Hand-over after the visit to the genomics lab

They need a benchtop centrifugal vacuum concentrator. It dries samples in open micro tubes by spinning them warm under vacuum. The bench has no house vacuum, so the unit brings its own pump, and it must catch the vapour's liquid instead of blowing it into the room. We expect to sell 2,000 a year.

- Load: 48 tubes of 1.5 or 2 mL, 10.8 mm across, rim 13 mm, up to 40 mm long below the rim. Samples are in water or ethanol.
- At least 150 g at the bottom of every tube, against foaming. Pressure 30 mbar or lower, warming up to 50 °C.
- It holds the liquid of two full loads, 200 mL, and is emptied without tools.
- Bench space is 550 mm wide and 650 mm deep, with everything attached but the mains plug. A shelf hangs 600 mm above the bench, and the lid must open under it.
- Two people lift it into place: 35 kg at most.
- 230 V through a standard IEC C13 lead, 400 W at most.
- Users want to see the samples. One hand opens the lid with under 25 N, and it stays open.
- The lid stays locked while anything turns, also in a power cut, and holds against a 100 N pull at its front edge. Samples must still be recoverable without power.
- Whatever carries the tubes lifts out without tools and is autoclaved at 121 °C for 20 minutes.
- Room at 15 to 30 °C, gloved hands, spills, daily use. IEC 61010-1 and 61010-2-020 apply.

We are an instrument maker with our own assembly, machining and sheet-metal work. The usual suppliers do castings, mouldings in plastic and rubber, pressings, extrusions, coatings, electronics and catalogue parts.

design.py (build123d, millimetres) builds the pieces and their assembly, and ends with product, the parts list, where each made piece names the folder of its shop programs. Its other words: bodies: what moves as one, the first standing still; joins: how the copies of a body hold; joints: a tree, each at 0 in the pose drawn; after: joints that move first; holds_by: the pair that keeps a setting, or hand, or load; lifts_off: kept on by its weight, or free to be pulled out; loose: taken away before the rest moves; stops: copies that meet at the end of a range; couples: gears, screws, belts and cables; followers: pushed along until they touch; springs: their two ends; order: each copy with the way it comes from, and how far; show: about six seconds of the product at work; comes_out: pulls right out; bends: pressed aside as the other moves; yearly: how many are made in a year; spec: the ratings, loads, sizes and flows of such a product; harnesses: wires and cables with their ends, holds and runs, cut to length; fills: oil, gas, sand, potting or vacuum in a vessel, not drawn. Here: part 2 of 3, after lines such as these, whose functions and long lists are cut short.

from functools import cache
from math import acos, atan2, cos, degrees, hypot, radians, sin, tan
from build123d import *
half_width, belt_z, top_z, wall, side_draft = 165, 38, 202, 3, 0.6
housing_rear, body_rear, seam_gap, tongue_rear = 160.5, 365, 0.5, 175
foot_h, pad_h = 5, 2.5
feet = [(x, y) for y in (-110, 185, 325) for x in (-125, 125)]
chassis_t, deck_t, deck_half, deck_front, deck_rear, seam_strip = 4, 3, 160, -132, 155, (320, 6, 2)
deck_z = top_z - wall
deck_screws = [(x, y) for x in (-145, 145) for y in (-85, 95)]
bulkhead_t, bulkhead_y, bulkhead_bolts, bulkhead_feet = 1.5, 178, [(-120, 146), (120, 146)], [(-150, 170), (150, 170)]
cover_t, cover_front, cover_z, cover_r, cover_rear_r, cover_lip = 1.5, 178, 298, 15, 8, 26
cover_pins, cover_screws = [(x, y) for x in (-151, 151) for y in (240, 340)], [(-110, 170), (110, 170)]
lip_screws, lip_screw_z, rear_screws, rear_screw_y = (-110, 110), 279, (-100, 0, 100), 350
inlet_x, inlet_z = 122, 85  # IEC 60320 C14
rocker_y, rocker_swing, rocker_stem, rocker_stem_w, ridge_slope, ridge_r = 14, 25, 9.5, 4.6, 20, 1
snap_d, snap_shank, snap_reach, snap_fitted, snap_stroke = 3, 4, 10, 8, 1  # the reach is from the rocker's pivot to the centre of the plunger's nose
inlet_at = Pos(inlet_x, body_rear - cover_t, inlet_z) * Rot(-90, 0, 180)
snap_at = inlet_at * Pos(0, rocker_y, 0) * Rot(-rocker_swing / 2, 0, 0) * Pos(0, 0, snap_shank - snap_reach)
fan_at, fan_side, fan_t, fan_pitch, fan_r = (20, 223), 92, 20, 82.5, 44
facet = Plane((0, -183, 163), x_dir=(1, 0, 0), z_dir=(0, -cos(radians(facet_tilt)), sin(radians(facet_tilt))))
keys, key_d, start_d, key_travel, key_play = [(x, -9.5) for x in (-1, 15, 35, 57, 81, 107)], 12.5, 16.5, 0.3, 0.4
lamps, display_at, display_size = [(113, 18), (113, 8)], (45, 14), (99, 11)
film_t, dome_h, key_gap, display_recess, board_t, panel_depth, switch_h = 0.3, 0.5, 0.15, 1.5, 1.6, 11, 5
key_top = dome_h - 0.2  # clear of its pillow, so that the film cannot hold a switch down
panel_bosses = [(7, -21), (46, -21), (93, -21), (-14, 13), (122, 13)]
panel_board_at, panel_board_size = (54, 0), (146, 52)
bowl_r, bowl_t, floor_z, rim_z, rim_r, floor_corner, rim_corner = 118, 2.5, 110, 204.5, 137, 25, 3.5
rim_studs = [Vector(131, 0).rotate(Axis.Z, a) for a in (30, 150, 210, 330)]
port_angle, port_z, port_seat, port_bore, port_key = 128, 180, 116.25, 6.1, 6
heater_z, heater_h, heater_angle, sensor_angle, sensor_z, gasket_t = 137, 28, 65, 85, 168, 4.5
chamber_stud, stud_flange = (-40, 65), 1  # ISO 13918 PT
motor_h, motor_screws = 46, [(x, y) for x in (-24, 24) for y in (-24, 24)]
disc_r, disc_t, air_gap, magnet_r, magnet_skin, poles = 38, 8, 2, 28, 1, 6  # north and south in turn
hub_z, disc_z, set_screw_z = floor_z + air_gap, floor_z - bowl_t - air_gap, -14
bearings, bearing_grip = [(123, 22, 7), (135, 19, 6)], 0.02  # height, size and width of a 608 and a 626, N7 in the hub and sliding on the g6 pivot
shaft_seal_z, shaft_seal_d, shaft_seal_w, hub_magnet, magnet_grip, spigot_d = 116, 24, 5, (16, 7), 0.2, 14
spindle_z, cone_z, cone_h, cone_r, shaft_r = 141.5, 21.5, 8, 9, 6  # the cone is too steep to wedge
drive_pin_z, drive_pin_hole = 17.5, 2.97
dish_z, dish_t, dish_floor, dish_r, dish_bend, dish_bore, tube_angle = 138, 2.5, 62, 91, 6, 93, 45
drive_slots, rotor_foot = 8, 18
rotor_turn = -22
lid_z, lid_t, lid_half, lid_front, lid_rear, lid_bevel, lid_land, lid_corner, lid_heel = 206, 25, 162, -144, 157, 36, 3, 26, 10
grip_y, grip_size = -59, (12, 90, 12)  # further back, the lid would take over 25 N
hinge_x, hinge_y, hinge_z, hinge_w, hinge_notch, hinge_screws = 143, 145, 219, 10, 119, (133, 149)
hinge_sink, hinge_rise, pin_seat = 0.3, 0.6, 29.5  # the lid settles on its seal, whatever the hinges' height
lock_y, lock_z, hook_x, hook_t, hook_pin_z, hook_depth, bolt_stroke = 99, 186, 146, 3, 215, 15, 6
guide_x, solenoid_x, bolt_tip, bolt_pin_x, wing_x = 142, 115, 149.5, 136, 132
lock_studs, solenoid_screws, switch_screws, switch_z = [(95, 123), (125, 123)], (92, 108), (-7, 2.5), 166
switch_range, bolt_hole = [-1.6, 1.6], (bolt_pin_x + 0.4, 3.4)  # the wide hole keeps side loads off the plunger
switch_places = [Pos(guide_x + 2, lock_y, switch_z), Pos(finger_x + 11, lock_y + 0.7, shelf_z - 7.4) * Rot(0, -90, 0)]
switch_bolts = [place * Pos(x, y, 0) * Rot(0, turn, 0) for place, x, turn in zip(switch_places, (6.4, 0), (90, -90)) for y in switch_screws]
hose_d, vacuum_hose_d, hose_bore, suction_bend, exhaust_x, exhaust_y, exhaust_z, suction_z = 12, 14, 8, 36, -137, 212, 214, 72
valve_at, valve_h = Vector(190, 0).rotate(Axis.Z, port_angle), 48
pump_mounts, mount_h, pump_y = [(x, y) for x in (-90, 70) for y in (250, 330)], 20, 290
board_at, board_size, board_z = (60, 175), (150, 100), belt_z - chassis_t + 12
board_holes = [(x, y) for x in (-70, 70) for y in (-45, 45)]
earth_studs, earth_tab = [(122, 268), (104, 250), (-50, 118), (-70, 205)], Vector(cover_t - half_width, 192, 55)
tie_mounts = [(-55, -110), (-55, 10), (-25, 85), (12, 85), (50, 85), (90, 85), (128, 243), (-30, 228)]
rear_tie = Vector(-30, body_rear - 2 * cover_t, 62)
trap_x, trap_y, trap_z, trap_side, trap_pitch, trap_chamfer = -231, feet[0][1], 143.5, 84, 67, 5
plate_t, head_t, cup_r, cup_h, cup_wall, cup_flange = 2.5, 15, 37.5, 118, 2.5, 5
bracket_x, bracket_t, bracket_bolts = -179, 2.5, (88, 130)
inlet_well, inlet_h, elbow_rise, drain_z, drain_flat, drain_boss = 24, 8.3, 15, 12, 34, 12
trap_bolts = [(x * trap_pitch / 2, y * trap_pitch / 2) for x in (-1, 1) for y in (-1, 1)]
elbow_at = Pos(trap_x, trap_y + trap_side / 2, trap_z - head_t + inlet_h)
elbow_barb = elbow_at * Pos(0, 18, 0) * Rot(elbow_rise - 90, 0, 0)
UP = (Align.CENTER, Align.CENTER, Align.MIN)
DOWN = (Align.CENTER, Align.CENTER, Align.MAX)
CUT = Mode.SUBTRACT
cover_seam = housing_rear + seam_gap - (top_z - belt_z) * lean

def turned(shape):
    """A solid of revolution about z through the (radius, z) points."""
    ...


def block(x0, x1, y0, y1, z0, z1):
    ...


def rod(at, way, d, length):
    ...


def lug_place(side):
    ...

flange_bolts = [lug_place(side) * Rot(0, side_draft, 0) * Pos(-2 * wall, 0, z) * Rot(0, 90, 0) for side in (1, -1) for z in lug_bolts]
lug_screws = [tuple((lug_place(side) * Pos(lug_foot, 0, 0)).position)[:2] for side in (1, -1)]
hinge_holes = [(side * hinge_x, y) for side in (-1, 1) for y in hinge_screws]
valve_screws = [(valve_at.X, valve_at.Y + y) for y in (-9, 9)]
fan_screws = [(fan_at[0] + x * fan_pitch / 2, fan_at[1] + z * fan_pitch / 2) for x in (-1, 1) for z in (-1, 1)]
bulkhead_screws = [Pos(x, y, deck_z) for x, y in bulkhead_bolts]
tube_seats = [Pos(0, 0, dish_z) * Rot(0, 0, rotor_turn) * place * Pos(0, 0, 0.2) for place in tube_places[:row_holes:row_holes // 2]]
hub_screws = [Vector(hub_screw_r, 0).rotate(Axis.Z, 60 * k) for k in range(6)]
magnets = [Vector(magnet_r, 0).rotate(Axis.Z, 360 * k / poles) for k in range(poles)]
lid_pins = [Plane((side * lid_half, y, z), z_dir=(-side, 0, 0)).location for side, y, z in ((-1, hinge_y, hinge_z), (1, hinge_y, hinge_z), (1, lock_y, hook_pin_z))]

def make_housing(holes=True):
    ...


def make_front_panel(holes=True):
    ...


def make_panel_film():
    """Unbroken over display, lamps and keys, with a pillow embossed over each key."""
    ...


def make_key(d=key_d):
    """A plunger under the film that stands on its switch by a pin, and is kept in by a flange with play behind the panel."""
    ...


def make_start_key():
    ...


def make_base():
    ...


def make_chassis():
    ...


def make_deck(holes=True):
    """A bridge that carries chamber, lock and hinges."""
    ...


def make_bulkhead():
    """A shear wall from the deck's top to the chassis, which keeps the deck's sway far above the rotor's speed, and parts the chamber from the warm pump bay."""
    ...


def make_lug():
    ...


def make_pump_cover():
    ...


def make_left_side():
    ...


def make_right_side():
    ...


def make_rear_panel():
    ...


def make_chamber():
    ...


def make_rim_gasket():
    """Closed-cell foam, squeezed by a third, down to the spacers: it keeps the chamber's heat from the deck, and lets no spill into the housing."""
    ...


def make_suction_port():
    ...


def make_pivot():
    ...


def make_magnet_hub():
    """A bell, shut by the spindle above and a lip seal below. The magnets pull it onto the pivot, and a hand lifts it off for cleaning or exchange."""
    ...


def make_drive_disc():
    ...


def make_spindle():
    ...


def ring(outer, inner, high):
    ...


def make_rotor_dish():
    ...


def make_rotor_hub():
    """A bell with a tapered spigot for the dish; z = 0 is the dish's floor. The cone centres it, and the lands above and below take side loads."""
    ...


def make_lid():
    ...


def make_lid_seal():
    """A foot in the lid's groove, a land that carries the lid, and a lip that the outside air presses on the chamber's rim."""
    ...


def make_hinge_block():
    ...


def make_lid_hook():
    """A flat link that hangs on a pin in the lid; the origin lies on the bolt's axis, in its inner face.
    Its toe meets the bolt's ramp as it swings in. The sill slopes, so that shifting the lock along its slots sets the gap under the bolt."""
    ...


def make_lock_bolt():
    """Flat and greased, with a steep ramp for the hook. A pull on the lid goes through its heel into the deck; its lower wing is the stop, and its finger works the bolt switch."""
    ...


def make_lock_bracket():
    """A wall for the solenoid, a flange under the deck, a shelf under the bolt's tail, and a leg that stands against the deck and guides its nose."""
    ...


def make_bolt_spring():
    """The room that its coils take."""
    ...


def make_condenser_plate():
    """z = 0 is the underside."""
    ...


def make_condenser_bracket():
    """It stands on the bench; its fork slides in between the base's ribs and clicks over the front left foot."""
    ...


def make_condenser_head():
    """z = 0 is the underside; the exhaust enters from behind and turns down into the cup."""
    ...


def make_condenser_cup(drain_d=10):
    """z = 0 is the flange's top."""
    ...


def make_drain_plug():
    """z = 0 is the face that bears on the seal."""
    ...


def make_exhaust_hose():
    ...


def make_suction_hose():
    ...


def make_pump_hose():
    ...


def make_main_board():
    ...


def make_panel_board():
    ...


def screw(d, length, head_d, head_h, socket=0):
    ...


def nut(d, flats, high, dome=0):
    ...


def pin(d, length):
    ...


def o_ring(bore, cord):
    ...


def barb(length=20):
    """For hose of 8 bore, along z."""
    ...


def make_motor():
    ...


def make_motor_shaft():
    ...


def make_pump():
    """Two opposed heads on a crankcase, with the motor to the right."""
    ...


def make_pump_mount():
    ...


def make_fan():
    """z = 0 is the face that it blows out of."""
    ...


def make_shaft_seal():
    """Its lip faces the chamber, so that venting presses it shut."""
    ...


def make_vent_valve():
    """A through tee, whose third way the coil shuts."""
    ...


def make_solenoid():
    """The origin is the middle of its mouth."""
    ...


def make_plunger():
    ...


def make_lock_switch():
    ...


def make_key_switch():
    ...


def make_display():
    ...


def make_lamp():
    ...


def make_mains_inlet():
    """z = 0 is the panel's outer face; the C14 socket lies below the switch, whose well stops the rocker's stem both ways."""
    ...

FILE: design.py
def make_rocker():
    """Its hollow stem carries a sprung, greased plunger, which snaps over the ridge at half swing."""
    with BuildPart() as p:
        with BuildSketch(Plane.YZ):
            Polygon((-4, -3), (4, -3), (5, 0), (4.5, 3.5), (0, 4), (-4.5, 6), (-5, 0), align=None)
        extrude(amount=7.5, both=True)
        add(rod((-8.8, 0, 0), (1, 0, 0), 2, 17.6))
        with Locations(Rot(-rocker_swing / 2, 0, 0) * Pos(0, 0, -rocker_stem)):
            Box(rocker_stem_w, rocker_stem_w, rocker_stem, align=UP)
            Cylinder(snap_d / 2 + 0.05, rocker_stem - snap_reach + snap_shank + snap_fitted, align=UP, mode=CUT)
    return p.part


def make_rocker_plunger():
    """z = 0 is the spring's seat."""
    with BuildPart() as p:
        Cylinder(snap_d / 2, snap_shank, align=DOWN)
        with Locations((0, 0, -snap_shank)):
            Sphere(snap_d / 2)
    return p.part


def make_rocker_spring():
    """The room that its coils take: wire 0.4, 11 active coils."""
    return ring(2.8, 2, snap_fitted)


def make_nozzle():
    with BuildPart() as p:
        with BuildSketch():
            RegularPolygon(7, 6, major_radius=False)
        extrude(amount=6)
        add(turned([(5, -12), (5, 6), (9, 6), (9, 14), (6, 17), (5.8, 34), (5, 36)]))
        Hole(3.2)
    return p.part


def make_elbow():
    with BuildPart() as p:
        knee = elbow_at.inverse() * elbow_barb
        add([rod((0, -12, 0), (0, 1, 0), 10, 12), rod((0, 0, 0), (0, 1, 0), 13, 18), knee * Solid.make_sphere(7), knee * rod((0, 0, 0), (0, 0, 1), 12, 8), knee * barb(27)])
        add([rod((0, -12, 0), (0, 1, 0), 6, 30), knee * Solid.make_sphere(3.3), knee * rod((0, 0, 0), (0, 0, 1), 6, 27)], mode=CUT)
    return p.part


def make_tube():
    """A 1.5 mL micro tube, open; z = 0 is the underside of its rim."""
    with BuildPart() as p:
        add(turned([(1.8, -38.5), (5.4, -20.5), (5.4, 0), (6.5, 0), (6.5, 1.2)]))
        add([block(-7.2, -6.2, -2, 2, 0.2, 5), rod((-7.2, 0, 10), (1, 0, 0), 13, 1)])  # strap and cap
        add(turned([(1.1, -37.5), (4.5, -20.3), (4.5, 1.2)]), mode=CUT)
    return p.part


def make_sensor():
    return ring(2 * (bowl_r + bowl_t + 3), 2 * (bowl_r + bowl_t), 8) & block(0, rim_r, -8, 8, 0, 8)


def make_shoulder_screw():
    """z = 0 is the head's top."""
    with BuildPart() as p:
        add(turned([(5, 0), (5, 4.5), (2.98, 4.5), (2.98, pin_seat), (2.5, pin_seat), (2.5, pin_seat + 9.5)]))
        with BuildSketch():
            RegularPolygon(1.5, 6, major_radius=False)
        extrude(amount=2.5, mode=CUT)
    return p.part


def clinch_nut(d, shank, body, high):
    return turned([(shank / 2, -0.9), (shank / 2, 0), (body / 2, 0), (body / 2, high)]) - rod((0, 0, -1), (0, 0, 1), d, high + 2)


def make_tie_mount():
    with BuildPart() as p:
        Box(19, 19, 1.5, align=UP)
        Box(8, 12, 4.5, align=UP)
        add(block(-4, 4, -2, 2, 1.5, 3.2), mode=CUT)
    return p.part


def make_foot():
    with BuildPart() as p:
        add(turned([(11, 0), (12, foot_h)]))
        add(turned([(4.5, 0), (4.5, 3), (2.2, 3), (2.2, foot_h)]), mode=CUT)
    return p.part


if __name__ == "__main__":
    flip, to_x, to_y = Rot(180, 0, 0), Rot(0, 90, 0), Rot(-90, 0, 0)
    under = belt_z - chassis_t
    panel, rotor, trap = facet.location, Pos(0, 0, dish_z) * Rot(0, 0, rotor_turn), Pos(trap_x, trap_y, trap_z)
    port = Rot(0, 0, port_angle) * Pos(port_seat, 0, port_z) * to_x
    drain = trap * Pos(-drain_flat - 1.2, 0, drain_z - cup_h - head_t) * Rot(0, -90, 0)
    posts = [(board_at[0] + x, board_at[1] + y) for x, y in board_holes]
    earths = [Pos(x, y, belt_z) for x, y in earth_studs] + [Pos(*chamber_stud, floor_z - bowl_t - stud_flange) * flip]
    weld_stud, m3_clinch = turned([(2.75, 0), (2.75, stud_flange), (2, stud_flange), (2, 12)]), clinch_nut(3, 4.2, 6.3, 1.5)
    m3x6, m4x6, m4x8, m4x10 = screw(3, 6, 5.6, 2.4), screw(4, 6, 8, 3.1), screw(4, 8, 8, 3.1), screw(4, 10, 8, 3.1)
    m4_nut, magnet, key, key_switch, key_stem = nut(4, 7, 3.2), pin(15, 5), make_key(), make_key_switch(), turned([(2.2, 0), (2.2, 0.5), (1.75, 0.5), (1.75, switch_h - 2)])
    foot, foot_screw, lug, hinge_block, mount, tube = make_foot(), screw(4, 35, 7.6, 2.2, 2.5), make_lug(), make_hinge_block(), make_pump_mount(), make_tube()
    assembly = Compound(children=[
        Pos(0, 0, belt_z) * make_chassis(),  # Chassis-1
        Pos() * make_base(),  # Base-1
        *[Pos(x, y, 0) * foot for x, y in feet],  # Foot
        *[Pos(x, y, 3) * flip * foot_screw for x, y in feet],  # Foot screw
        Pos() * make_deck(),  # Deck-1
        *[Pos(x, y, belt_z + t) * m4x8 for t, places in ((deck_t, deck_screws), (bulkhead_t, bulkhead_feet)) for x, y in places],  # Deck screw
        Pos() * make_bulkhead(),  # Bulkhead-1
        *[place * Pos(0, 0, -deck_t - bulkhead_t) * flip * m3_clinch for place in bulkhead_screws],  # Bulkhead nut
        *[place * Pos(0, 0, -0.04) * turned([(1.5, -8), (1.5, -1.86), (3.36, 0)]) for place in bulkhead_screws],  # Bulkhead screw
        Pos(0, cover_seam, deck_z) * Box(*seam_strip, align=(Align.CENTER, Align.MIN, Align.MIN)),  # Seam strip-1
        Pos() * make_housing(),  # Housing-1
        Pos() * make_front_panel(),  # Front panel-1
        *[lug_place(side) * lug for side in (1, -1)],  # Lug
        *[place * flip * m4x10 for place in flange_bolts],  # Flange screw
        *[Pos(x, y, under) * flip * m4x8 for x, y in lug_screws],  # Lug screw
        panel * make_panel_film(),  # Panel film-1
        *[panel * Pos(at) * key for at in keys[:5]],  # Key
        panel * Pos(keys[5]) * make_start_key(),  # Start key-1
        panel * Pos(*panel_board_at, -panel_depth - board_t) * make_panel_board(),  # Panel board-1
        *[panel * Pos(*at, -panel_depth) * key_switch for at in keys],  # Key switch
        *[panel * Pos(*at, 2 - panel_depth) * key_stem for at in keys],  # Key stem
        panel * Pos(*display_at, -panel_depth) * make_display(),  # Display-1
        *[panel * Pos(*at, 4 - panel_depth) * make_lamp() for at in lamps],  # Lamp
        *[panel * Pos(*at, -panel_depth - board_t) * flip * screw(2.9, 9.5, 5.5, 2.4) for at in panel_bosses],  # Panel screw
        Pos() * make_pump_cover(),  # Pump cover-1
        Pos() * make_left_side(),  # Left side-1
        Pos() * make_right_side(),  # Right side-1
        *[Pos(x, y, under) * turned([(2.1, 0), (2.1, chassis_t), (2, chassis_t), (2, 9.5), (1.3, 12)]) for x, y in cover_pins],  # Cover pin
        *[Pos(x, y, deck_z - wall - bulkhead_t) * flip * m3_clinch for x, y in cover_screws],  # Cover nut
        *[Pos(x, y, top_z) * screw(3, 10, 5.6, 2.4) for x, y in cover_screws],  # Cover screw
        *[Pos(x, body_rear, lip_screw_z) * to_y * m3x6 for x in lip_screws],  # Lip screw
        Pos(earth_tab) * (block(0, 0.8, -4, 4, -0.4, 10) + block(0, 9, -3.15, 3.15, -0.4, 0.4)),  # Earth tab-1
        Pos() * make_rear_panel(),  # Rear panel-1
        *[Pos(x, body_rear - 2 * cover_t, lip_screw_z) * Rot(90, 0, 0) * m3_clinch for x in lip_screws],  # Lip nut
        *[Pos(x, rear_screw_y, belt_z + cover_t) * m4x6 for x in rear_screws],  # Rear screw
        Pos(fan_at[0], body_rear - 2 * cover_t, fan_at[1]) * to_y * make_fan(),  # Fan-1
        *[Pos(x, body_rear - cover_t, z) * to_y * screw(5, 10, 8, 2) for x, z in fan_screws],  # Fan screw
        inlet_at * make_mains_inlet(),  # Mains inlet-1
        inlet_at * Pos(0, rocker_y, 0) * make_rocker(),  # Mains rocker-1
        snap_at * make_rocker_plunger(),  # Rocker plunger-1
        snap_at * make_rocker_spring(),  # Rocker spring-1
        *[Pos(x, y, under) * pin(4, 12) for x, y in earth_studs],  # Earth stud
        *[place * Pos(0, 0, 1) * ring(8, 4.3, 0.5) for place in earths],  # Earth washer
        *[place * Pos(0, 0, 1.5) * m4_nut for place in earths],  # Earth nut
        Pos(*board_at, board_z) * make_main_board(),  # Main board-1
        *[Pos(x, y, under) * ring(4.2, 3, board_z - under) for x, y in posts],  # Standoff
        *[Pos(x, y, board_z + board_t) * m3x6 for x, y in posts],  # Board screw
        *[place * make_tie_mount() for place in [*[Pos(x, y, belt_z) for x, y in tie_mounts], Pos(rear_tie) * Rot(90, 0, 0)]],  # Tie mount
        Pos(0, 0, belt_z) * make_motor(),  # Motor-1
        Pos(0, 0, belt_z) * make_motor_shaft(),  # Motor shaft-1
        *[Pos(x, y, under) * flip * m4x10 for x, y in motor_screws],  # Motor screw
        Pos(0, 0, disc_z) * make_drive_disc(),  # Drive disc-1
        Pos(8.5, 0, disc_z + set_screw_z) * to_x * turned([(1.5, -6), (2, -5.5), (2, 0)]),  # Set screw-1
        *[Pos(at + (0, 0, disc_z - magnet_skin - 5)) * magnet for at in magnets],  # Magnet
        *[Pos(at + (0, 0, hub_z + magnet_skin)) * pin(*hub_magnet) for at in magnets],  # Hub magnet
        Pos(0, 0, floor_z) * make_chamber(),  # Chamber-1
        Pos(0, 0, (deck_z + rim_z - bowl_t - gasket_t) / 2) * make_rim_gasket(),  # Rim gasket-1
        *[Pos(at + (0, 0, rim_z - bowl_t)) * flip * weld_stud for at in rim_studs],  # Rim stud
        *[Pos(at + (0, 0, deck_z)) * ring(8, 6, rim_z - bowl_t - deck_z) for at in rim_studs],  # Rim spacer
        *[Pos(at + (0, 0, deck_z - deck_t)) * flip * nut(4, 7, 5) for at in rim_studs],  # Rim nut
        earths[-1] * Pos(0, 0, -stud_flange) * weld_stud,  # Chamber stud-1
        Pos(0, 0, heater_z) * ring(2 * (bowl_r + bowl_t + 2), 2 * (bowl_r + bowl_t), heater_h),  # Heater-1
        Pos(0, 0, sensor_z) * Rot(0, 0, sensor_angle) * make_sensor(),  # Sensor-1
        port * make_suction_port(),  # Suction port-1
        port * ring(18, 12, 2),  # Port seal-1
        port * Pos(0, 0, bowl_r + bowl_t - port_seat) * nut(12, 18, 6),  # Port nut-1
        Pos(0, 0, floor_z) * make_pivot(),  # Pivot-1
        Pos(0, 0, floor_z + 0.8) * o_ring(10, 2),  # Pivot ring-1
        Pos(0, 0, floor_z - bowl_t) * flip * screw(6, 10, 10, 6, 5),  # Pivot screw-1
        Pos(0, 0, hub_z) * make_magnet_hub(),  # Magnet hub-1
        Pos(0, 0, bearings[0][0]) * ring(12.5, 8, bearings[0][2]),  # Bearing inner-1
        Pos(0, 0, bearings[0][0]) * ring(bearings[0][1], 12.6, bearings[0][2]),  # Bearing outer-1
        Pos(0, 0, bearings[1][0]) * ring(10.2, 6, bearings[1][2]),  # Upper bearing inner-1
        Pos(0, 0, bearings[1][0]) * ring(bearings[1][1], 10.3, bearings[1][2]),  # Upper bearing outer-1
        Pos(0, 0, shaft_seal_z) * make_shaft_seal(),  # Shaft seal-1
        Pos(0, 0, spindle_z) * Rot(0, 0, rotor_turn) * make_spindle(),  # Spindle-1
        Rot(0, 0, rotor_turn) * Pos(-12, 0, spindle_z + drive_pin_z) * to_x * pin(3, 24),  # Drive pin-1
        rotor * make_rotor_dish(),  # Rotor dish-1
        rotor * make_rotor_hub(),  # Rotor hub-1
        *[rotor * Pos(at + (0, 0, 3)) * ring(7, 3.2, 0.5) for at in hub_screws],  # Hub washer
        *[rotor * Pos(at + (0, 0, 3.5)) * screw(3, 16, 5.6, 2.4) for at in hub_screws],  # Hub screw
        *[rotor * Pos(at - (0, 0, dish_t)) * flip * nut(3, 5.5, 4) for at in hub_screws],  # Hub nut
        *[rotor * Pos(at - (0, 0, dish_t + 4)) * flip * nut(3, 5.5, rotor_foot) for at in hub_screws[::2]],  # Rotor foot
        *[seat * tube for seat in tube_seats],  # Tube
        Pos(0, 0, lid_z) * make_lid(),  # Lid-1
        Pos(0, 0, lid_z) * make_lid_seal(),  # Lid seal-1
        Pos(hook_x, lock_y, lock_z) * make_lid_hook(),  # Lid hook-1
        *[Pos(side * hinge_x, hinge_y, deck_z) * hinge_block for side in (-1, 1)],  # Hinge block
        *[place * make_shoulder_screw() for place in lid_pins],  # Lid pin
        *[Pos(x, y, deck_z - deck_t) * flip * screw(4, 10, 7, 4, 3) for x, y in hinge_holes],  # Hinge screw
        Pos() * make_lock_bracket(),  # Lock bracket-1
        *[Pos(x, y, deck_z) * flip * pin(4, 12) for x, y in lock_studs],  # Lock stud
        *[Pos(x, y, deck_z - deck_t - 2) * flip * nut(4, 7, 5) for x, y in lock_studs],  # Lock nut
        Pos(solenoid_x, lock_y, lock_z) * make_solenoid(),  # Solenoid-1
        Pos(solenoid_x, lock_y, lock_z) * make_plunger(),  # Plunger-1
        *[Pos(x, lock_y + 12, lock_z - 4) * to_y * m3x6 for x in solenoid_screws],  # Solenoid screw
        Pos(0, lock_y, lock_z) * make_lock_bolt(),  # Lock bolt-1
        Pos(bolt_pin_x, lock_y - 4, lock_z) * to_y * pin(2.5, 8),  # Bolt pin-1
        Pos(solenoid_x, lock_y, lock_z) * to_x * make_bolt_spring(),  # Bolt spring-1
        switch_places[0] * make_lock_switch(),  # Lid switch-1
        switch_places[1] * make_lock_switch(),  # Bolt switch-1
        *[place * Pos(3.2, 0, 0) * turned([(1.95, 2.8), (1.95, 4.6), (1.5, 4.6), (1.5, 11)]) for place in switch_places],  # Switch button
        *[place * screw(2, 10, 3.8, 2, 1.5) for place in switch_bolts],  # Switch screw
        Pos() * make_pump(),  # Pump-1
        *[Pos(x, y, belt_z) * mount for x, y in pump_mounts],  # Pump mount
        *[Pos(x, y, under) * flip * screw(5, 10, 8.5, 5, 4) for x, y in pump_mounts],  # Mount screw
        Pos(valve_at + (0, 0, belt_z)) * make_vent_valve(),  # Vent valve-1
        *[Pos(x, y, under) * flip * m4x10 for x, y in valve_screws],  # Valve screw
        Pos() * make_suction_hose(),  # Suction hose-1
        Pos(valve_at + (0, 17, suction_z)) * to_y * make_pump_hose(),  # Pump hose-1
        Pos() * make_exhaust_hose(),  # Exhaust hose-1
        Pos(0, trap_y, 0) * make_condenser_bracket(),  # Condenser bracket-1
        trap * make_condenser_plate(),  # Condenser plate-1
        *[Pos(bracket_x + bracket_t, trap_y, z) * to_x * screw(5, 12, 8.5, 5, 4) for z in bracket_bolts],  # Bracket screw
        *[Pos(bracket_x - plate_t, trap_y, z) * Rot(0, -90, 0) * (nut(5, 8, 4.7) + ring(7.2, 5, 6.2)) for z in bracket_bolts],  # Bracket nut
        trap * Pos(0, 0, -head_t) * make_condenser_head(),  # Condenser head-1
        trap * Pos(0, 0, 0.8 - head_t) * o_ring(73, 2),  # Cup ring-1
        trap * Pos(0, 0, -head_t) * make_condenser_cup(),  # Condenser cup-1
        *[trap * Pos(*at, z) * ring(10, 5.3, 1) for z in (plate_t, -head_t - cup_flange - 1) for at in trap_bolts],  # Cup washer
        *[trap * Pos(*at, plate_t + 1) * screw(5, 30, 8.5, 5, 4) for at in trap_bolts],  # Cup screw
        *[trap * Pos(*at, -head_t - cup_flange - 1) * flip * nut(5, 8, 4, 10) for at in trap_bolts],  # Cup nut
        trap * Pos(0, 0, plate_t) * make_nozzle(),  # Nozzle-1
        elbow_at * make_elbow(),  # Elbow-1
        drain * make_drain_plug(),  # Drain plug-1
        drain * Pos(0, 0, -1.5) * ring(16, 10, 1.5),  # Plug seal-1
    ])


# ---------- the product
def each(name, count, first=1):
    return [f"{name}-{k}" for k in range(first, first + count)]


def made(name, material, finish, **more):
    return {name: {"folder": name.lower().replace(" ", "_"), "material": material, "finish": finish, **more}}


def bought(what, *names, **more):
    return {name: {"bought": what, **more} for name in names}


def thread(d, pitch, start, end, male=False):
    return {"male": male, "d": d, "pitch": pitch, "from": start, "to": end}


def put(copies, way=None, travel=30, **more):
    return {"put": [copies] if isinstance(copies, str) else copies, **({"from": way, "travel": travel} if way else {}), **more}


def group(name, *steps):
    return {"group": name, "steps": list(steps)}


def on_facet(x, v, w):
    return (facet.location * Pos(x, v, w)).position


def plug(ref, **more):
    return {"board": "Main board-1", "ref": ref, **more}


def lead(copy, at, out, by="lead", **more):
    return {"on": copy, "by": by, "at": at, "out": out, **more}


def earth(k, out):
    return lead(f"Earth stud-{k}", [*earth_studs[k - 1], belt_z], out, "ring M4", row=ABOVE)


def tie(k):
    return {"tie": f"Tie mount-{k}", "at": [*tie_mounts[k - 1], belt_z + 7], "along": REAR}


def harness(name, after, ends, holds, runs, wires):
    return {"name": name, "after": after, "ends": ends, "holds": holds, "runs": runs, "wires": wires}


def straight(far, size, amps, *cores):
    """Wires from the board to the far end, pin for pin; each core is a net and a colour."""
    return [[core.split()[0], f"board.{n}", f"{far}.{n}", f"{size} {core.split()[1]}", amps] for n, core in enumerate(cores, 1)]


def act(name, joint, grip, at, by, curve):
    return {"act": name, "joint": joint, "from": curve[0][0], "to": curve[-1][0], "grip": grip, "at": at, "hold": "Base-1", "by": by, "curve": curve, "source": "worked"}


ABOVE, BELOW, LEFT, RIGHT, FRONT, REAR = [0, 0, 1], [0, 0, -1], [-1, 0, 0], [1, 0, 0], [0, -1, 0], [0, 1, 0]
port_way, sensor_way = Vector(1, 0).rotate(Axis.Z, port_angle), Vector(1, 0).rotate(Axis.Z, sensor_angle)
key_caps = each("Key", 5) + ["Start key-1"]
key_names = ["time down", "time up", "brake", "temperature", "mode", "start"]
rotor_copies = ["Rotor dish-1", "Rotor hub-1", *each("Hub washer", 6), *each("Hub screw", 6), *each("Hub nut", 6), *each("Rotor foot", 3)]
drive_magnets, hub_magnets = each("Magnet", poles), each("Hub magnet", poles)
bolt_copies = ["Lock bolt-1", "Plunger-1", "Bolt pin-1"]
outer_rings = ["Bearing outer-1", "Upper bearing outer-1"]
trap_copies = [*[f"{name}-1" for name in ("Condenser bracket", "Condenser plate", "Condenser head", "Condenser cup", "Cup ring", "Nozzle", "Elbow", "Plug seal", "Exhaust hose")],
               *each("Bracket screw", 2), *each("Bracket nut", 2), *each("Cup washer", 8), *each("Cup screw", 4), *each("Cup nut", 4)]
switches = {"lid switch": "Lid switch-1", "bolt switch": "Bolt switch-1"}
# the lid leans back on the rounded edge of the pump cover
lean_y, lean_z = cover_front + cover_r - hinge_y, cover_z - cover_r - hinge_z
lid_open = round(degrees(atan2(lean_y, lean_z) + acos((cover_r + lid_z + lid_t - hinge_z) / hypot(lean_y, lean_z))), 1)
galvanised, white, white_paint = "galvanised steel DX51D", "#eceeee plastic", "#e6e8e8 paint"
inlet_unit = "snap-in mains inlet IEC 60320 C14 with two-pole switch (5 N; its spring 1.7 N/mm, free length 10) and two fuses T 4 A"
steel = {"material": "stainless steel 316", "finish": "stainless steel"}

pieces = {
    **made("Housing", "PC-ABS V0", white), **made("Front panel", "PC-ABS V0", white), **made("Base", "PC-ABS V0", "#7f8786 plastic"),
    **made("Panel film", "PET", "clear", flexible=True), **made("Key", "ABS", "#1c3f9e plastic"), **made("Start key", "ABS", "#1c3f9e plastic"),
    **made("Chassis", galvanised, "zinc steel"), **made("Deck", galvanised, "zinc steel"), **made("Lug", galvanised, "zinc steel"),
    **made("Lock bracket", galvanised, "zinc steel"), **made("Rear panel", galvanised, "zinc steel"), **made("Bulkhead", galvanised, "zinc steel"),
    **made("Pump cover", "steel DC01", white_paint), **made("Left side", "steel DC01", white_paint), **made("Right side", "steel DC01", white_paint),
    **made("Chamber", "stainless steel 316", "stainless steel"), **made("Rim gasket", "foam", "grey rubber"),
    **made("Suction port", "stainless steel 316", "stainless steel"), **made("Pivot", "stainless steel 316", "stainless steel"),
    **made("Spindle", "stainless steel 316", "stainless steel"),
    **made("Magnet hub", "aluminium 6061-T6", "aluminium"), **made("Drive disc", "aluminium 6061-T6", "aluminium"),
    **made("Rotor dish", "aluminium 5052-H32", "aluminium"), **made("Rotor hub", "PP-GF30", "#b9bebe plastic"),
    **made("Lid", "acrylic", "clear"), **made("Lid seal", "rubber FKM", "black rubber"), **made("Hinge block", "aluminium 6061-T6", white_paint),
    **made("Lid hook", "stainless steel 304", "stainless steel"), **made("Lock bolt", "stainless steel 304", "stainless steel"),
    **made("Bolt spring", "stainless steel 304", "stainless steel"),
    **made("Condenser plate", "stainless steel 304", "stainless steel"), **made("Condenser bracket", "stainless steel 304", "stainless steel"),
    **made("Condenser head", "PP", "black plastic"), **made("Condenser cup", "PMP", "clear"), **made("Drain plug", "PP", "black plastic"),
    **made("Exhaust hose", "silicone", "clear", tube=hose_d), **made("Suction hose", "rubber FKM", "black rubber", tube=vacuum_hose_d),
    **made("Pump hose", "rubber FKM", "black rubber", tube=vacuum_hose_d),
    **made("Main board", "FR4", "green"), **made("Panel board", "FR4", "green"),
    **bought("ISO7380 M4x35", "Foot screw"), **bought("ISO7045 M4x6", "Rear screw"),
    **bought("ISO7045 M4x8", "Deck screw", "Lug screw"), **bought("ISO7045 M3x10", "Cover screw", **steel), **bought("ISO10642 M3x8", "Bulkhead screw"), **bought("ISO7045 M4x10", "Flange screw", "Motor screw", "Valve screw"),
    **bought("ISO7045 M3x6", "Lip screw", "Board screw", "Solenoid screw"), **bought("ISO7045 M3x16", "Hub screw", **steel), **bought("ISO7089 M3", "Hub washer", **steel),
    **bought("all-metal lock nut M3, 5.5 across flats, 4 high", "Hub nut", **steel, threads=[thread(3, 0.5, [0, 0, 0], [0, 0, 4])]), **bought("ISO10511 M4", "Rim nut", "Lock nut"), **bought("spacer sleeve 6 x 8 x 3", "Rim spacer", **steel),
    **bought("ISO4762 M4x10", "Hinge screw"), **bought("ISO4762 M6x10", "Pivot screw", **steel), **bought("ISO4762 M2x10", "Switch screw"),
    **bought("ISO4762 M5x10", "Mount screw"), **bought("ISO4762 M5x12", "Bracket screw", **steel), **bought("ISO4762 M5x30", "Cup screw", **steel),
    **bought("TAPPING 2.9x9.5", "Panel screw"), **bought("ISO4026 M4x6", "Set screw"),
    **bought("ISO4032 M4", "Earth nut"), **bought("ISO7040 M5", "Bracket nut", **steel), **bought("DIN1587 M5", "Cup nut", **steel),
    **bought("ISO4035 M12x1", "Port nut", **steel), **bought("ISO7089 M5", "Cup washer", **steel),
    **bought("CLINCH M3", "Lip nut", "Cover nut", "Bulkhead nut"), **bought("STUD M4x12", "Earth stud", "Lock stud"), **bought("STANDOFF M3x12", "Standoff"),
    **bought("shoulder screw ISO 7379, 6 x 25, M5 with nylon locking patch", "Lid pin", **steel, threads=[thread(5, 0.8, [0, 0, pin_seat], [0, 0, pin_seat + 9.5], True)]),
    **bought("ISO2338 3x24", "Drive pin", **steel), **bought("spring pin ISO 8752, 2.5 x 8", "Bolt pin", material="spring steel", finish="blackened steel"),
    **bought("BEARING 608", "Bearing inner", "Bearing outer", material="stainless steel 440C"),  # both 2RS C3, with PFPE grease
    **bought("BEARING 626", "Upper bearing inner", "Upper bearing outer", material="stainless steel 440C"), **bought("MAGNET 15x5", "Magnet"), **bought("LED 3", "Lamp", finish="green plastic"),
    **bought("PTFE-encapsulated neodymium disc magnet 16 x 7", "Hub magnet", material="PTFE", finish="white plastic", grams=9),
    **bought("springless FKM shaft seal 12 x 24 x 5", "Shaft seal", material="rubber FKM", finish="black rubber"),
    **bought("hexagon spacer M3 x 18, tapped through", "Rotor foot", **steel, threads=[thread(3, 0.5, [0, 0, 0], [0, 0, rotor_foot])]),
    **bought("knurled pilot pin 4 x 12", "Cover pin", **steel),
    **bought("axial fan 92 x 20, 12 V 2 W, 75 m3/h", "Fan", material="PBT-GF30 V0", finish="black plastic", grams=80),
    **bought("self-tapping fan screw 5 x 10", "Fan screw", finish="zinc steel", threads=[thread(5, -2, [0, 0, 0], [0, 0, -10], True)]),
    **bought("ORING 10x2", "Pivot ring", material="rubber FKM"), **bought("ORING 73x2", "Cup ring", material="rubber FKM"),
    **bought("FKM sealing washer 12 x 18 x 2", "Port seal", material="rubber FKM", finish="black rubber"),
    **bought("FKM sealing washer 10 x 16 x 1.5", "Plug seal", material="rubber FKM", finish="black rubber"),
    **bought("weld stud M4 x 12", "Rim stud", "Chamber stud", material="stainless steel 316", finish="stainless steel", threads=[thread(4, 0.7, [0, 0, 1], [0, 0, 12], True)]),
    **bought("screw-on rubber foot 24 x 5 with steel washer", "Foot", material="rubber", finish="black rubber"),
    **bought("rubber buffer 16 x 20, 40 Shore A, M5 male and female", "Pump mount", material="rubber NR", finish="black rubber", grams=12,
             threads=[thread(5, 0.8, [0, 0, 0], [0, 0, 6.5]), thread(5, 0.8, [0, 0, mount_h], [0, 0, mount_h + 7], True)]),
    **bought("two-stage PTFE diaphragm vacuum pump 230 V 180 W, 1.9 m3/h, 20 mbar, with fan, capacitor and thermal switch", "Pump", finish="dark grey paint", grams=10500,
             threads=[thread(5, 0.8, [x, y, belt_z + mount_h], [x, y, belt_z + mount_h + 8]) for x, y in pump_mounts]),
    **bought("four-pole induction motor 230 V 30 W, 12 W at the shaft, 1400 rpm, with capacitor, Hall tacho and thermal fuse", "Motor", finish="zinc steel", grams=1000,
             threads=[thread(4, 0.7, [x, y, 0], [x, y, 8]) for x, y in motor_screws]),
    **bought("four-pole induction motor 230 V 30 W, 12 W at the shaft, 1400 rpm, with capacitor, Hall tacho and thermal fuse", "Motor shaft", finish="steel"),
    **bought("solenoid vent valve 12 V 3 W, normally open, on a PTFE tee for 8 mm hose", "Vent valve", material="PTFE", finish="black plastic", grams=160,
             threads=[thread(4, 0.7, [0, y - valve_at.Y, 0], [0, y - valve_at.Y, 8]) for _, y in valve_screws]),
    **bought("pull solenoid 12 V 12 W, 6 mm, 3 N, 25% duty, with conical pole and thermal fuse", "Solenoid", finish="zinc steel", grams=55,
             threads=[thread(3, 0.5, [x - solenoid_x, 10, -4], [x - solenoid_x, 5, -4]) for x in solenoid_screws]),
    **bought("pull solenoid 12 V 12 W, 6 mm, 3 N, 25% duty, with conical pole and thermal fuse", "Plunger", finish="steel", grams=12),
    **bought("sealed long-stroke subminiature microswitch 1 A, 0.5 N, 0.5 to its point and 2.7 beyond, with leads", "Lid switch", "Bolt switch", "Switch button", finish="black plastic"),
    **bought("tact switch 6 x 6 x 5, 1.6 N", "Key switch", "Key stem", finish="black plastic", grams=0.2),
    **bought("LCD module 20 x 1, I2C, 5 V, green backlight", "Display", finish="#a6d98a plastic", grams=20),
    **bought("silicone heater band 230 V 130 W with thermostat and thermal fuse", "Heater", material="silicone", finish="#b5482f rubber", grams=70),
    **bought("NTC surface temperature sensor 10 k", "Sensor", finish="black plastic", grams=2),
    **bought(inlet_unit, "Mains inlet", "Mains rocker", finish="black plastic"),
    **bought(inlet_unit, "Rocker plunger", material="PA6", finish="white plastic"), **bought(inlet_unit, "Rocker spring", material="spring steel", finish="steel"),
    **bought("PP hose nozzle M10x1 taper, with PTFE tape", "Nozzle", material="PP", finish="white plastic", threads=[thread(10, 1, [0, 0, 0], [0, 0, -12], True)]),
    **bought("PP angled hose elbow M10x1 taper for 8 mm hose, with PTFE tape", "Elbow", material="PP", finish="white plastic", threads=[thread(10, 1, [0, 0, 0], [0, -12, 0], True)]),
    **bought("self-adhesive EPDM foam tape 6 x 2", "Seam strip", material="foam", finish="black rubber"),
    **bought("weld tab 6.3 x 0.8", "Earth tab", material="steel DC01", finish="steel"),
    **bought("self-adhesive cable tie mount 19 x 19", "Tie mount", material="PA6", finish="white plastic"),
    **bought("toothed lock washer DIN 6798 A 4.3", "Earth washer", material="spring steel", finish="zinc steel"),
    **bought("micro tube 1.5 mL", "Tube", material="PP", finish="clear", prop=True, grams=1),
}

pieces["Drain plug"]["threads"] = [thread(10, 1, [0, 0, -1], [0, 0, -14], True)]
pieces["Condenser cup"]["threads"] = [thread(10, 1, [-drain_flat, 0, drain_z - cup_h], [drain_boss - drain_flat, 0, drain_z - cup_h])]

earth_ways = [{"way": ABOVE}] * 2 + [{"path": [[0, 0, 15], [0, 60, 0]]}, {"way": ABOVE}, {"path": [[0, 0, -15], [0, 110, 0]]}]
order = [
    put("Chassis-1"), put(each("Standoff", 4) + each("Earth stud", 4) + each("Cover pin", 4), BELOW, 15), put(each("Tie mount", 8), ABOVE, 10),
    group("drive disc", put("Drive disc-1"), put(drive_magnets, BELOW, 20)),
    group("drive", put(["Motor-1", "Motor shaft-1"]), put("@drive disc", ABOVE), put("Set screw-1", RIGHT, 10)),
    put("@drive", ABOVE), put("Vent valve-1", ABOVE), put(each("Motor screw", 4) + each("Valve screw", 2), BELOW, 12),
    put("Pump hose-1", REAR), group("pump", put("Pump-1"), put(each("Pump mount", 4), BELOW)), put("@pump", REAR, 130), put(each("Mount screw", 4), BELOW, 12),
    put("Main board-1", ABOVE), put(each("Board screw", 4), ABOVE, 10),
    group("rear", put("Rear panel-1"), put(each("Lip nut", 2), FRONT, 10), put(["Mains inlet-1", "Mains rocker-1", "Rocker plunger-1", "Rocker spring-1"], REAR),
          put(["Fan-1", "Tie mount-9"], FRONT), put(each("Fan screw", 4), REAR, 12)),
    put("@rear", REAR, 40), put(each("Rear screw", 3), ABOVE, 10),
    group("bolt", put(["Solenoid-1", "Plunger-1"]), put("Bolt spring-1", RIGHT), put("Lock bolt-1", RIGHT, 12), put("Bolt pin-1", FRONT, 12)),
    group("lock", put("Lock bracket-1"), put("@bolt", LEFT, 70), put(each("Solenoid screw", 2), REAR, 10),
          put(["Lid switch-1", "Switch button-1"], RIGHT, 10), put(each("Switch screw", 2), RIGHT, 12),
          put(["Bolt switch-1", "Switch button-2"], BELOW, 20), put(each("Switch screw", 2, 3), BELOW, 20)),
    group("deck", put("Deck-1"), put(each("Lock stud", 2), ABOVE, 15), put("@lock", BELOW, 15), put(each("Lock nut", 2), BELOW, 12), put(each("Hinge block", 2), ABOVE), put(each("Hinge screw", 4), BELOW, 15)),
    put("@deck", ABOVE, 170), put(each("Deck screw", 4), ABOVE, 10),
    group("chamber", put("Chamber-1"), put([*each("Rim stud", 4), "Chamber stud-1"], BELOW, 100), put("Rim gasket-1", BELOW, 110), put(each("Rim spacer", 4), BELOW, 15),
          put("Heater-1", BELOW, 70), put("Sensor-1", sensor_way, 25),
          put("Pivot ring-1", ABOVE, 100), put("Pivot-1", ABOVE, 100), put("Pivot screw-1", BELOW, 12)),
    put("@chamber", ABOVE, 110), *[put(f"Rim nut-{k}", path=[[0, 0, -50], [0, y, 0]]) for k, y in ((1, 120), (2, 120), (3, -150), (4, -150))],
    group("port", put("Suction port-1"), put("Port seal-1", port_way, 35)), put("@port", -port_way, 45), put("Port nut-1", port_way, 35),
    put("Suction hose-1", port_way + Vector(ABOVE), 30),
    *[put(f"{name}-{k}", **way) for name in ("Earth washer", "Earth nut") for k, way in enumerate(earth_ways, 1)],
    group("bulkhead", put("Bulkhead-1"), put(each("Bulkhead nut", 2) + each("Cover nut", 2), BELOW, 10)),
    put("@bulkhead", path=[[0, 18, 0], [0, 0, 200]]), put(each("Bulkhead screw", 2) + each("Deck screw", 2, 5), ABOVE, 10),
    group("panel board", put("Panel board-1"), put(each("Key switch", 6) + each("Key stem", 6), facet.z_dir, 10), put(["Display-1", *each("Lamp", 2)], facet.z_dir, 10)),
    group("front", put("Front panel-1"), put("Panel film-1", facet.z_dir, 15), put(key_caps, -facet.z_dir, 15), put("@panel board", -facet.z_dir, 25), put(each("Panel screw", 5), -facet.z_dir, 12)),
    group("housing", put("Housing-1"), put("@front", ABOVE, 170), put(each("Lug", 2), BELOW, 110),
          put(each("Flange screw", 2), (flange_bolts[0] * Pos(0, 0, -1)).position - flange_bolts[0].position, 15),
          put(each("Flange screw", 2, 3), (flange_bolts[2] * Pos(0, 0, -1)).position - flange_bolts[2].position, 15)),
    put("@housing", ABOVE, 200), put("Seam strip-1", ABOVE, 10), put(each("Lug screw", 2), BELOW, 15),
    group("cover", put("Pump cover-1"), put("Left side-1", LEFT), put("Right side-1", RIGHT), put("Earth tab-1", RIGHT, 10)),
    put("@cover", ABOVE, 270), put(each("Cover screw", 2), ABOVE, 12), put(each("Lip screw", 2), REAR, 10),
    put("Base-1", BELOW, 40),
    group("condenser", put("Condenser plate-1"), put("Condenser bracket-1", RIGHT), put(each("Bracket screw", 2), RIGHT, 12), put(each("Bracket nut", 2), LEFT, 10),
          group("head", put("Condenser head-1"), put("Cup ring-1", BELOW, 5), put("Elbow-1", REAR, 12)), put("@head", BELOW, 20),
          group("cup", put("Condenser cup-1"), put("Plug seal-1", LEFT, 5), put("Drain plug-1", LEFT, 20)), put("@cup", LEFT, 100),
          put(each("Cup washer", 4), ABOVE, 5), put(each("Cup screw", 4), ABOVE, 34), put(each("Cup washer", 4, 5), BELOW, 10), put(each("Cup nut", 4), BELOW, 10), put("Nozzle-1", ABOVE, 15)),
    put(each("Foot", 6), BELOW, 10), put(each("Foot screw", 6), BELOW, 40), put("@condenser", LEFT, 100), put("Exhaust hose-1", LEFT, 60),
    group("spindle", put("Magnet hub-1"), put(hub_magnets, ABOVE, 40), put("Spindle-1", ABOVE), put("Drive pin-1", Vector(1, 0).rotate(Axis.Z, rotor_turn)),
          put(["Upper bearing inner-1", "Upper bearing outer-1"], BELOW), put(["Bearing inner-1", "Bearing outer-1"], BELOW), put("Shaft seal-1", BELOW)),
    put("@spindle", ABOVE, 100),
    group("rotor", put("Rotor dish-1"), put("Rotor hub-1", ABOVE), put(each("Hub washer", 6), ABOVE, 5), put(each("Hub screw", 6), ABOVE, 20), put(each("Hub nut", 6), BELOW, 12),
          put(each("Rotor foot", 3), BELOW, 10)),
    put("@rotor", ABOVE, 95),
    *[put(f"Tube-{k}", Plane(seat).z_dir, 42) for k, seat in enumerate(tube_seats, 1)],
    group("lid", put("Lid-1"), put(["Lid seal-1", "Lid hook-1"], BELOW, 20), put("Lid pin-3", RIGHT, 42)),
    put("@lid", path=[[0, 0, 3], [0, -8, 0], [0, 0, 60]], aside={copy: [-bolt_stroke, 0, 0] for copy in bolt_copies}), put("Lid pin-1", LEFT, 42), put("Lid pin-2", RIGHT, 42),
]

heater_way, motor_way = Vector(1, 0).rotate(Axis.Z, heater_angle), Vector(1, 0).rotate(Axis.Z, 20)
# chassis, chamber, cover and pump have earth wires; deck, bulkhead, rear panel and motor are screwed to the chassis, bare zinc on zinc
harnesses = [
    harness("Mains", "Suction hose-1", {"inlet": lead("Mains inlet-1", [inlet_x, body_rear - cover_t - 25, inlet_z], FRONT, "spade 4.8", row=BELOW, pitch=12),
                                        "board": plug("J1", keyed="white housing"), "earth": earth(1, REAR)},
            {"t": tie(7)}, [["inlet", 100, "t", 75, "board"], ["inlet", 85, "earth"]],
            [*straight("inlet", "0.75 mm2", 1.6, "L brown", "N blue"), ["PE", "inlet.3", "earth.1", "0.75 mm2 green-yellow"]]),
    harness("Pump", "Suction hose-1", {"pump": lead("Pump-1", [70, pump_y - 58, 130], FRONT), "board": plug("J2", keyed="black housing"), "earth": earth(2, FRONT)},
            {}, [["pump", 105, "board"], ["pump", 135, "earth"]],
            [*straight("pump", "0.75 mm2", 1, "PUMP brown", "N blue"), ["PE", "pump.3", "earth.1", "0.75 mm2 green-yellow"]]),
    harness("Chamber earth", "Suction hose-1", {"chamber": lead("Chamber stud-1", [*chamber_stud, floor_z - bowl_t - stud_flange], LEFT, "ring M4", row=BELOW), "earth": earth(3, LEFT)},
            {}, [["chamber", 110, "earth"]], [["PE", "chamber.1", "earth.1", "0.75 mm2 green-yellow"]]),
    harness("Cover earth", "Suction hose-1", {"cover": lead("Earth tab-1", earth_tab + (10, 0, 0), RIGHT, "spade 6.3"), "earth": earth(4, LEFT)},
            {}, [["cover", 330, [-125, 192, 110], [-100, 200, 170], [-85, 215, 110], "earth"]], [["PE", "cover.1", "earth.1", "0.75 mm2 green-yellow"]]),
    harness("Heater", "Suction hose-1", {"heater": lead("Heater-1", heater_way * (bowl_r + bowl_t + 2) + (0, 0, heater_z + 8), heater_way), "board": plug("J3", keyed="red housing")},
            {}, [{"via": ["heater", 125, "board"], "cover": "sleeve"}], straight("heater", "AWG20 silicone", 0.6, "HEAT brown", "N blue")),
    harness("Motor", "Main board-1", {"motor": lead("Motor-1", motor_way * 42 + (0, 0, belt_z + 15), motor_way), "board": plug("J4", keyed="blue housing")},
            {"t": tie(6)}, [["motor", 100, "t", 90, "board"]], straight("motor", "AWG20", 0.3, "MOTOR brown", "N blue")),
    harness("Tacho", "Main board-1", {"motor": lead("Motor-1", [0, 42, belt_z + 15], REAR), "board": plug("J6")},
            {"t": tie(4)}, [["motor", 50, "t", 60, "board"]], straight("motor", "AWG26", 0.01, "+5V red", "GND black", "TACHO yellow")),
    harness("Sensor", "Suction hose-1", {"sensor": lead("Sensor-1", sensor_way * (bowl_r + bowl_t + 3) + (0, 0, sensor_z + 4), sensor_way), "board": plug("J7")},
            {}, [{"via": ["sensor", 140, "board"], "cover": "twisted"}], straight("sensor", "AWG26", 0.001, "TEMP white", "GND black")),
    harness("Vent", "Main board-1", {"valve": lead("Vent valve-1", valve_at + (45, 0, belt_z + 22), RIGHT), "board": plug("J9")},
            {}, [["valve", 95, "board"]], straight("valve", "AWG24", 0.25, "+12V red", "VENT black")),
    harness("Fan", "Rear screw-1", {"fan": lead("Fan-1", [fan_at[0] - 30, body_rear - 10, fan_at[1] - fan_side / 2], BELOW), "board": plug("J11")},
            {"rear": {"tie": "Tie mount-9", "at": rear_tie - (0, 7, 0), "along": BELOW}, "t": tie(8)}, [["fan", 125, "rear", 140, [rear_tie.X, 335, belt_z + 8], "t", 55, "board"]],
            straight("fan", "AWG26", 0.17, "+12V red", "FAN black")),
    # the two switches lie in series: the relays of motor and pump are fed only with the lid down and the bolt home
    harness("Lock", "@deck", {"coil": lead("Solenoid-1", [solenoid_x - 18, lock_y + 5, lock_z - 9], BELOW), "switch": lead("Lid switch-1", [guide_x + 5, lock_y, switch_z - 3], BELOW),
                              "bolt": lead("Bolt switch-1", (switch_places[1] * Pos(0, -2, 3)).position, BELOW), "board": plug("J8")},
            {"fork": {"at": [105, lock_y + 5, 115], "along": [-1, -0.4, -1]}, "t": tie(5)},
            [["coil", 65, "fork"], ["switch", 70, "fork"], ["bolt", 65, "fork"], ["fork", 110, "t", 60, "board"]],
            [*straight("coil", "AWG24", 0.35, "+12V red", "LOCK black"), ["+12V", "board.3", "switch.1", "AWG24 orange", 0.05], ["DOWN", "board.4", "switch.2", "AWG24 grey", 0.05],
             ["DOWN", "board.5", "bolt.1", "AWG24 white", 0.05], ["SHUT", "board.6", "bolt.2", "AWG24 violet", 0.05]]),
    # a free loop lets the housing be lifted before the panel is unplugged
    harness("Panel", "Main board-1", {"panel": {"board": "Panel board-1", "ref": "J1"}, "board": plug("J5")},
            {f"t{k}": tie(k) for k in (1, 2, 3)}, [{"via": ["panel", 320, [80, -150, 90], [20, -150, 50], "t1"], "cover": "sleeve"}, ["t1", 125, "t2", 85, "t3", 70, "board"]],
            straight("panel", "AWG26", 0.05, "+5V red", "GND black", "SDA green", "SCL yellow")),
]

lid_grip, lid_curve = [4 - lid_half, grip_y, lid_z + grip_size[2]], [[0, 18], [30, 16], [60, 9], [90, 0], [lid_open, -5]]
acts = [
    act("switch on", "mains", "Mains rocker-1", [inlet_x, body_rear + 4, inlet_z + 10.5], ["Rocker spring-1", ["Rocker plunger-1", "Mains inlet-1"]],
        [[0, 5], [7, 4.4], [14, 0], [18, -2.1], [rocker_swing, -2.4]]),
    act("open lid", "lid", "Lid-1", lid_grip, ["weight"], lid_curve),
    act("lift", "rotor", "Rotor hub-1", [0, 0, dish_z + 33], ["weight", ["Rotor hub-1", "Spindle-1"]], [[0, 2.6], [1, 2.3], [90, 2.3]]),
    act("turn rotor", "spin", "Spindle-1", [0, 0, spindle_z + 45], ["grease", "motor bearings", "lip of the shaft seal"], [[0, 15], [15, 10], [180, 10]]),
    act("tube from hole", "tube 1", "Tube-1", (tube_seats[0] * Pos(-6.7, 0, 12)).position, ["weight"], [[0, 0.02], [42, 0.01]]),
    act("close lid", "lid", "Lid-1", lid_grip, ["weight"], [[at, -force] for at, force in lid_curve[::-1]]),
    act("key press", "start", "Start key-1", on_facet(*keys[5], key_top), ["dome of the tact switch", "pillow of the film"], [[0, 0.9], [0.15, 3.4], [0.25, 3.1], [key_travel, 4.2]]),
    act("pull condenser out", "condenser", "Condenser head-1", [trap_x, trap_y, trap_z - head_t / 2],
        [["Condenser bracket-1", "Foot-1"], ["Exhaust hose-1", "Pump-1"], "sliding on the bench"], [[0, 20], [3, 35], [9, 22], [18, 3], [100, 3]]),
    act("undo drain plug", "drain", "Drain plug-1", [trap_x - drain_flat - 4, trap_y, trap_z - head_t - cup_h + drain_z], [["Drain plug-1", "Plug seal-1"]], [[0, 200], [110, 10], [13 * 360, 10]]),
]

unlocked, opened = {"bolt": bolt_stroke}, {"bolt": bolt_stroke, "lid": lid_open}
product = {
    "name": "Centrifugal vacuum concentrator, 48 tubes",
    "yearly": 2000,
    "pieces": pieces,
    "bodies": {
        "frame": ["Chassis-1"],
        "motor": ["Motor shaft-1", "Drive disc-1", "Set screw-1", *drive_magnets],
        "spindle": ["Spindle-1", "Drive pin-1", "Magnet hub-1", "Shaft seal-1", *outer_rings, *hub_magnets],
        "rotor": rotor_copies, "tube 1": ["Tube-1"], "tube 2": ["Tube-2"],
        "lid": ["Lid-1", "Lid seal-1", "Lid hook-1", *each("Lid pin", 3)],
        "bolt": bolt_copies, "lid switch": ["Switch button-1"], "bolt switch": ["Switch button-2"], "rocker": ["Mains rocker-1"], "snap": ["Rocker plunger-1"],
        "condenser": trap_copies, "drain plug": ["Drain plug-1"],
        **{name: [cap, f"Key stem-{k}"] for k, (name, cap) in enumerate(zip(key_names, key_caps), 1)},
    },
    "joins": [
        *[[copy, "Chassis-1", "press"] for copy in each("Standoff", 4) + each("Earth stud", 4) + each("Cover pin", 4)], *[[copy, "Deck-1", "press"] for copy in each("Lock stud", 2)],
        *[[copy, "Bulkhead-1", "press"] for copy in each("Cover nut", 2) + each("Bulkhead nut", 2)],
        ["Left side-1", "Pump cover-1", "weld"], ["Right side-1", "Pump cover-1", "weld"],  # TIG, ground flush
        ["Earth tab-1", "Left side-1", "weld"], *[[copy, "Rear panel-1", "press"] for copy in each("Lip nut", 2)], ["Seam strip-1", "Housing-1", "glue"],
        *[[copy, "Chamber-1", "weld"] for copy in [*each("Rim stud", 4), "Chamber stud-1"]],  # capacitor discharge
        ["Heater-1", "Chamber-1", "glue"], ["Sensor-1", "Chamber-1", "glue"], ["Panel film-1", "Front panel-1", "glue"],
        *[[copy, "Chassis-1", "glue"] for copy in each("Tie mount", 8)], ["Tie mount-9", "Rear panel-1", "glue"],
        *[[copy, "Drive disc-1", "glue"] for copy in drive_magnets],
        # thread-locker on what turns or shakes
        ["Set screw-1", "Drive disc-1", "glue"], ["Port nut-1", "Suction port-1", "glue"], ["Pivot screw-1", "Pivot-1", "glue"],
        *[[f"Motor screw-{k}", "Motor-1", "glue"] for k in range(1, 5)], *[[f"Mount screw-{k}", f"Pump mount-{k}", "glue"] for k in range(1, 5)],
        *[[copy, "Magnet hub-1", "press"] for copy in ["Spindle-1", "Shaft seal-1", *outer_rings, *hub_magnets]],
        ["Drive pin-1", "Spindle-1", "press"], ["Bolt pin-1", "Plunger-1", "press"], ["Mains inlet-1", "Rear panel-1", "snap"],
        ["Lid seal-1", "Lid-1", "snap"],  # the rubber is pushed into its dovetail, and is pulled out for washing
        *[[copy, "Panel board-1", "solder"] for copy in ["Display-1", *each("Lamp", 2), *each("Key switch", 6)]],
        # the hoses are stretched over barbs, and can be pulled off
        *[[hose, end, "press"] for hose, ends in (("Suction hose-1", ("Suction port-1", "Vent valve-1")), ("Pump hose-1", ("Vent valve-1", "Pump-1")),
                                                  ("Exhaust hose-1", ("Elbow-1",))) for end in ends],
    ],
    "joints": [
        {"name": "motor", "type": "hinge", "on": "frame", "moves": "motor", "at": [0, 0, belt_z + motor_h / 2], "axis": ABOVE},
        # its weight and the pull of the magnets keep the spindle on its pivot
        {"name": "spin", "type": "hinge", "on": "frame", "moves": "spindle", "at": [0, 0, bearings[0][0] + 9], "axis": ABOVE, "lifts_off": True},
        # the solenoid draws the bolt back, or the hook does by its ramp as the lid shuts; the spring returns it
        {"name": "bolt", "type": "slide", "on": "frame", "moves": "bolt", "at": [guide_x, lock_y, lock_z], "axis": LEFT, "range": [0, bolt_stroke]},
        # the pins also float up and down in their slots; open, the lid stays by its weight, past centre
        {"name": "lid", "type": "hinge", "on": "frame", "moves": "lid", "at": [0, hinge_y, hinge_z], "axis": LEFT, "range": [0, lid_open], "after": unlocked, "holds_by": "hand"},
        *[{"name": name, "type": "slide", "on": "frame", "moves": name, "at": (place * Pos(3.2, 0, 6)).position, "axis": Plane(place).z_dir, "range": switch_range}
          for name, place in zip(switches, switch_places)],
        # the rotor lies on its cone by weight, and the cross pin drives it; a hand lifts it off
        {"name": "rotor", "type": "slide", "on": "spindle", "moves": "rotor", "at": [0, 0, spindle_z + cone_z + cone_h / 2], "axis": ABOVE, "range": [0, 90], "comes_out": True, "after": opened, "holds_by": "hand"},
        *[{"name": f"tube {k}", "type": "slide", "on": "rotor", "moves": f"tube {k}", "at": seat.position, "axis": Plane(seat).z_dir, "range": [0, 42], "loose": True, "after": opened}
          for k, seat in enumerate(tube_seats, 1)],
        *[{"name": name, "type": "slide", "on": "frame", "moves": name, "at": on_facet(*at, 0), "axis": -facet.z_dir, "range": [0, key_travel], "holds_by": [f"Key stem-{k}", f"Key switch-{k}"]}
          for k, (name, at) in enumerate(zip(key_names, keys), 1)],
        {"name": "mains", "type": "hinge", "on": "frame", "moves": "rocker", "at": [inlet_x, body_rear - cover_t, inlet_z + rocker_y], "axis": LEFT, "range": [0, rocker_swing],
         "holds_by": ["Rocker plunger-1", "Mains inlet-1"]},
        {"name": "snap", "type": "slide", "on": "rocker", "moves": "snap", "at": snap_at.position, "axis": Plane(snap_at).z_dir, "range": [0, snap_stroke]},
        {"name": "condenser", "type": "slide", "on": "frame", "moves": "condenser", "at": [*feet[0], bracket_t / 2], "axis": LEFT, "range": [0, 100], "comes_out": True,
         "holds_by": ["Condenser bracket-1", "Foot-1"]},
        {"name": "drain", "type": "screw", "on": "condenser", "moves": "drain plug", "at": [trap_x - drain_flat, trap_y, trap_z - head_t - cup_h + drain_z], "axis": LEFT, "pitch": 1,
         "range": [0, 13 * 360], "comes_out": True},
    ],
    "stops": [
        {"joint": "lid", "at": lid_open, "between": ["Lid-1", "Pump cover-1"]}, {"joint": "lid", "at": 0, "between": ["Lid seal-1", "Chamber-1"]},
        {"joint": "rotor", "at": 0, "between": ["Rotor hub-1", "Spindle-1"]},
        {"joint": "bolt", "at": 0, "between": ["Lock bolt-1", "Lock bracket-1"]}, {"joint": "bolt", "at": bolt_stroke, "between": ["Plunger-1", "Solenoid-1"]},
        *[{"joint": name, "at": at, "between": [f"Switch button-{k}", copy]} for k, (name, copy) in enumerate(switches.items(), 1) for at in switch_range],
        *[{"joint": "mains", "at": at, "between": ["Mains rocker-1", "Mains inlet-1"]} for at in (0, rocker_swing)],
        {"joint": "condenser", "at": 0, "between": ["Condenser bracket-1", "Foot-1"]},
        *[{"joint": name, "at": at, "between": [f"Key stem-{k}", f"Key switch-{k}"]} for k, name in enumerate(key_names, 1) for at in (0, key_travel)],
    ],
    # no gears: two rings of magnets drag each other through the chamber's floor without touching, and slip at about 0.5 N m
    "couples": [{"follows": "spin", "drive": "motor", "ratio": 1, "between": [hub_magnets[0], drive_magnets[0]]}],
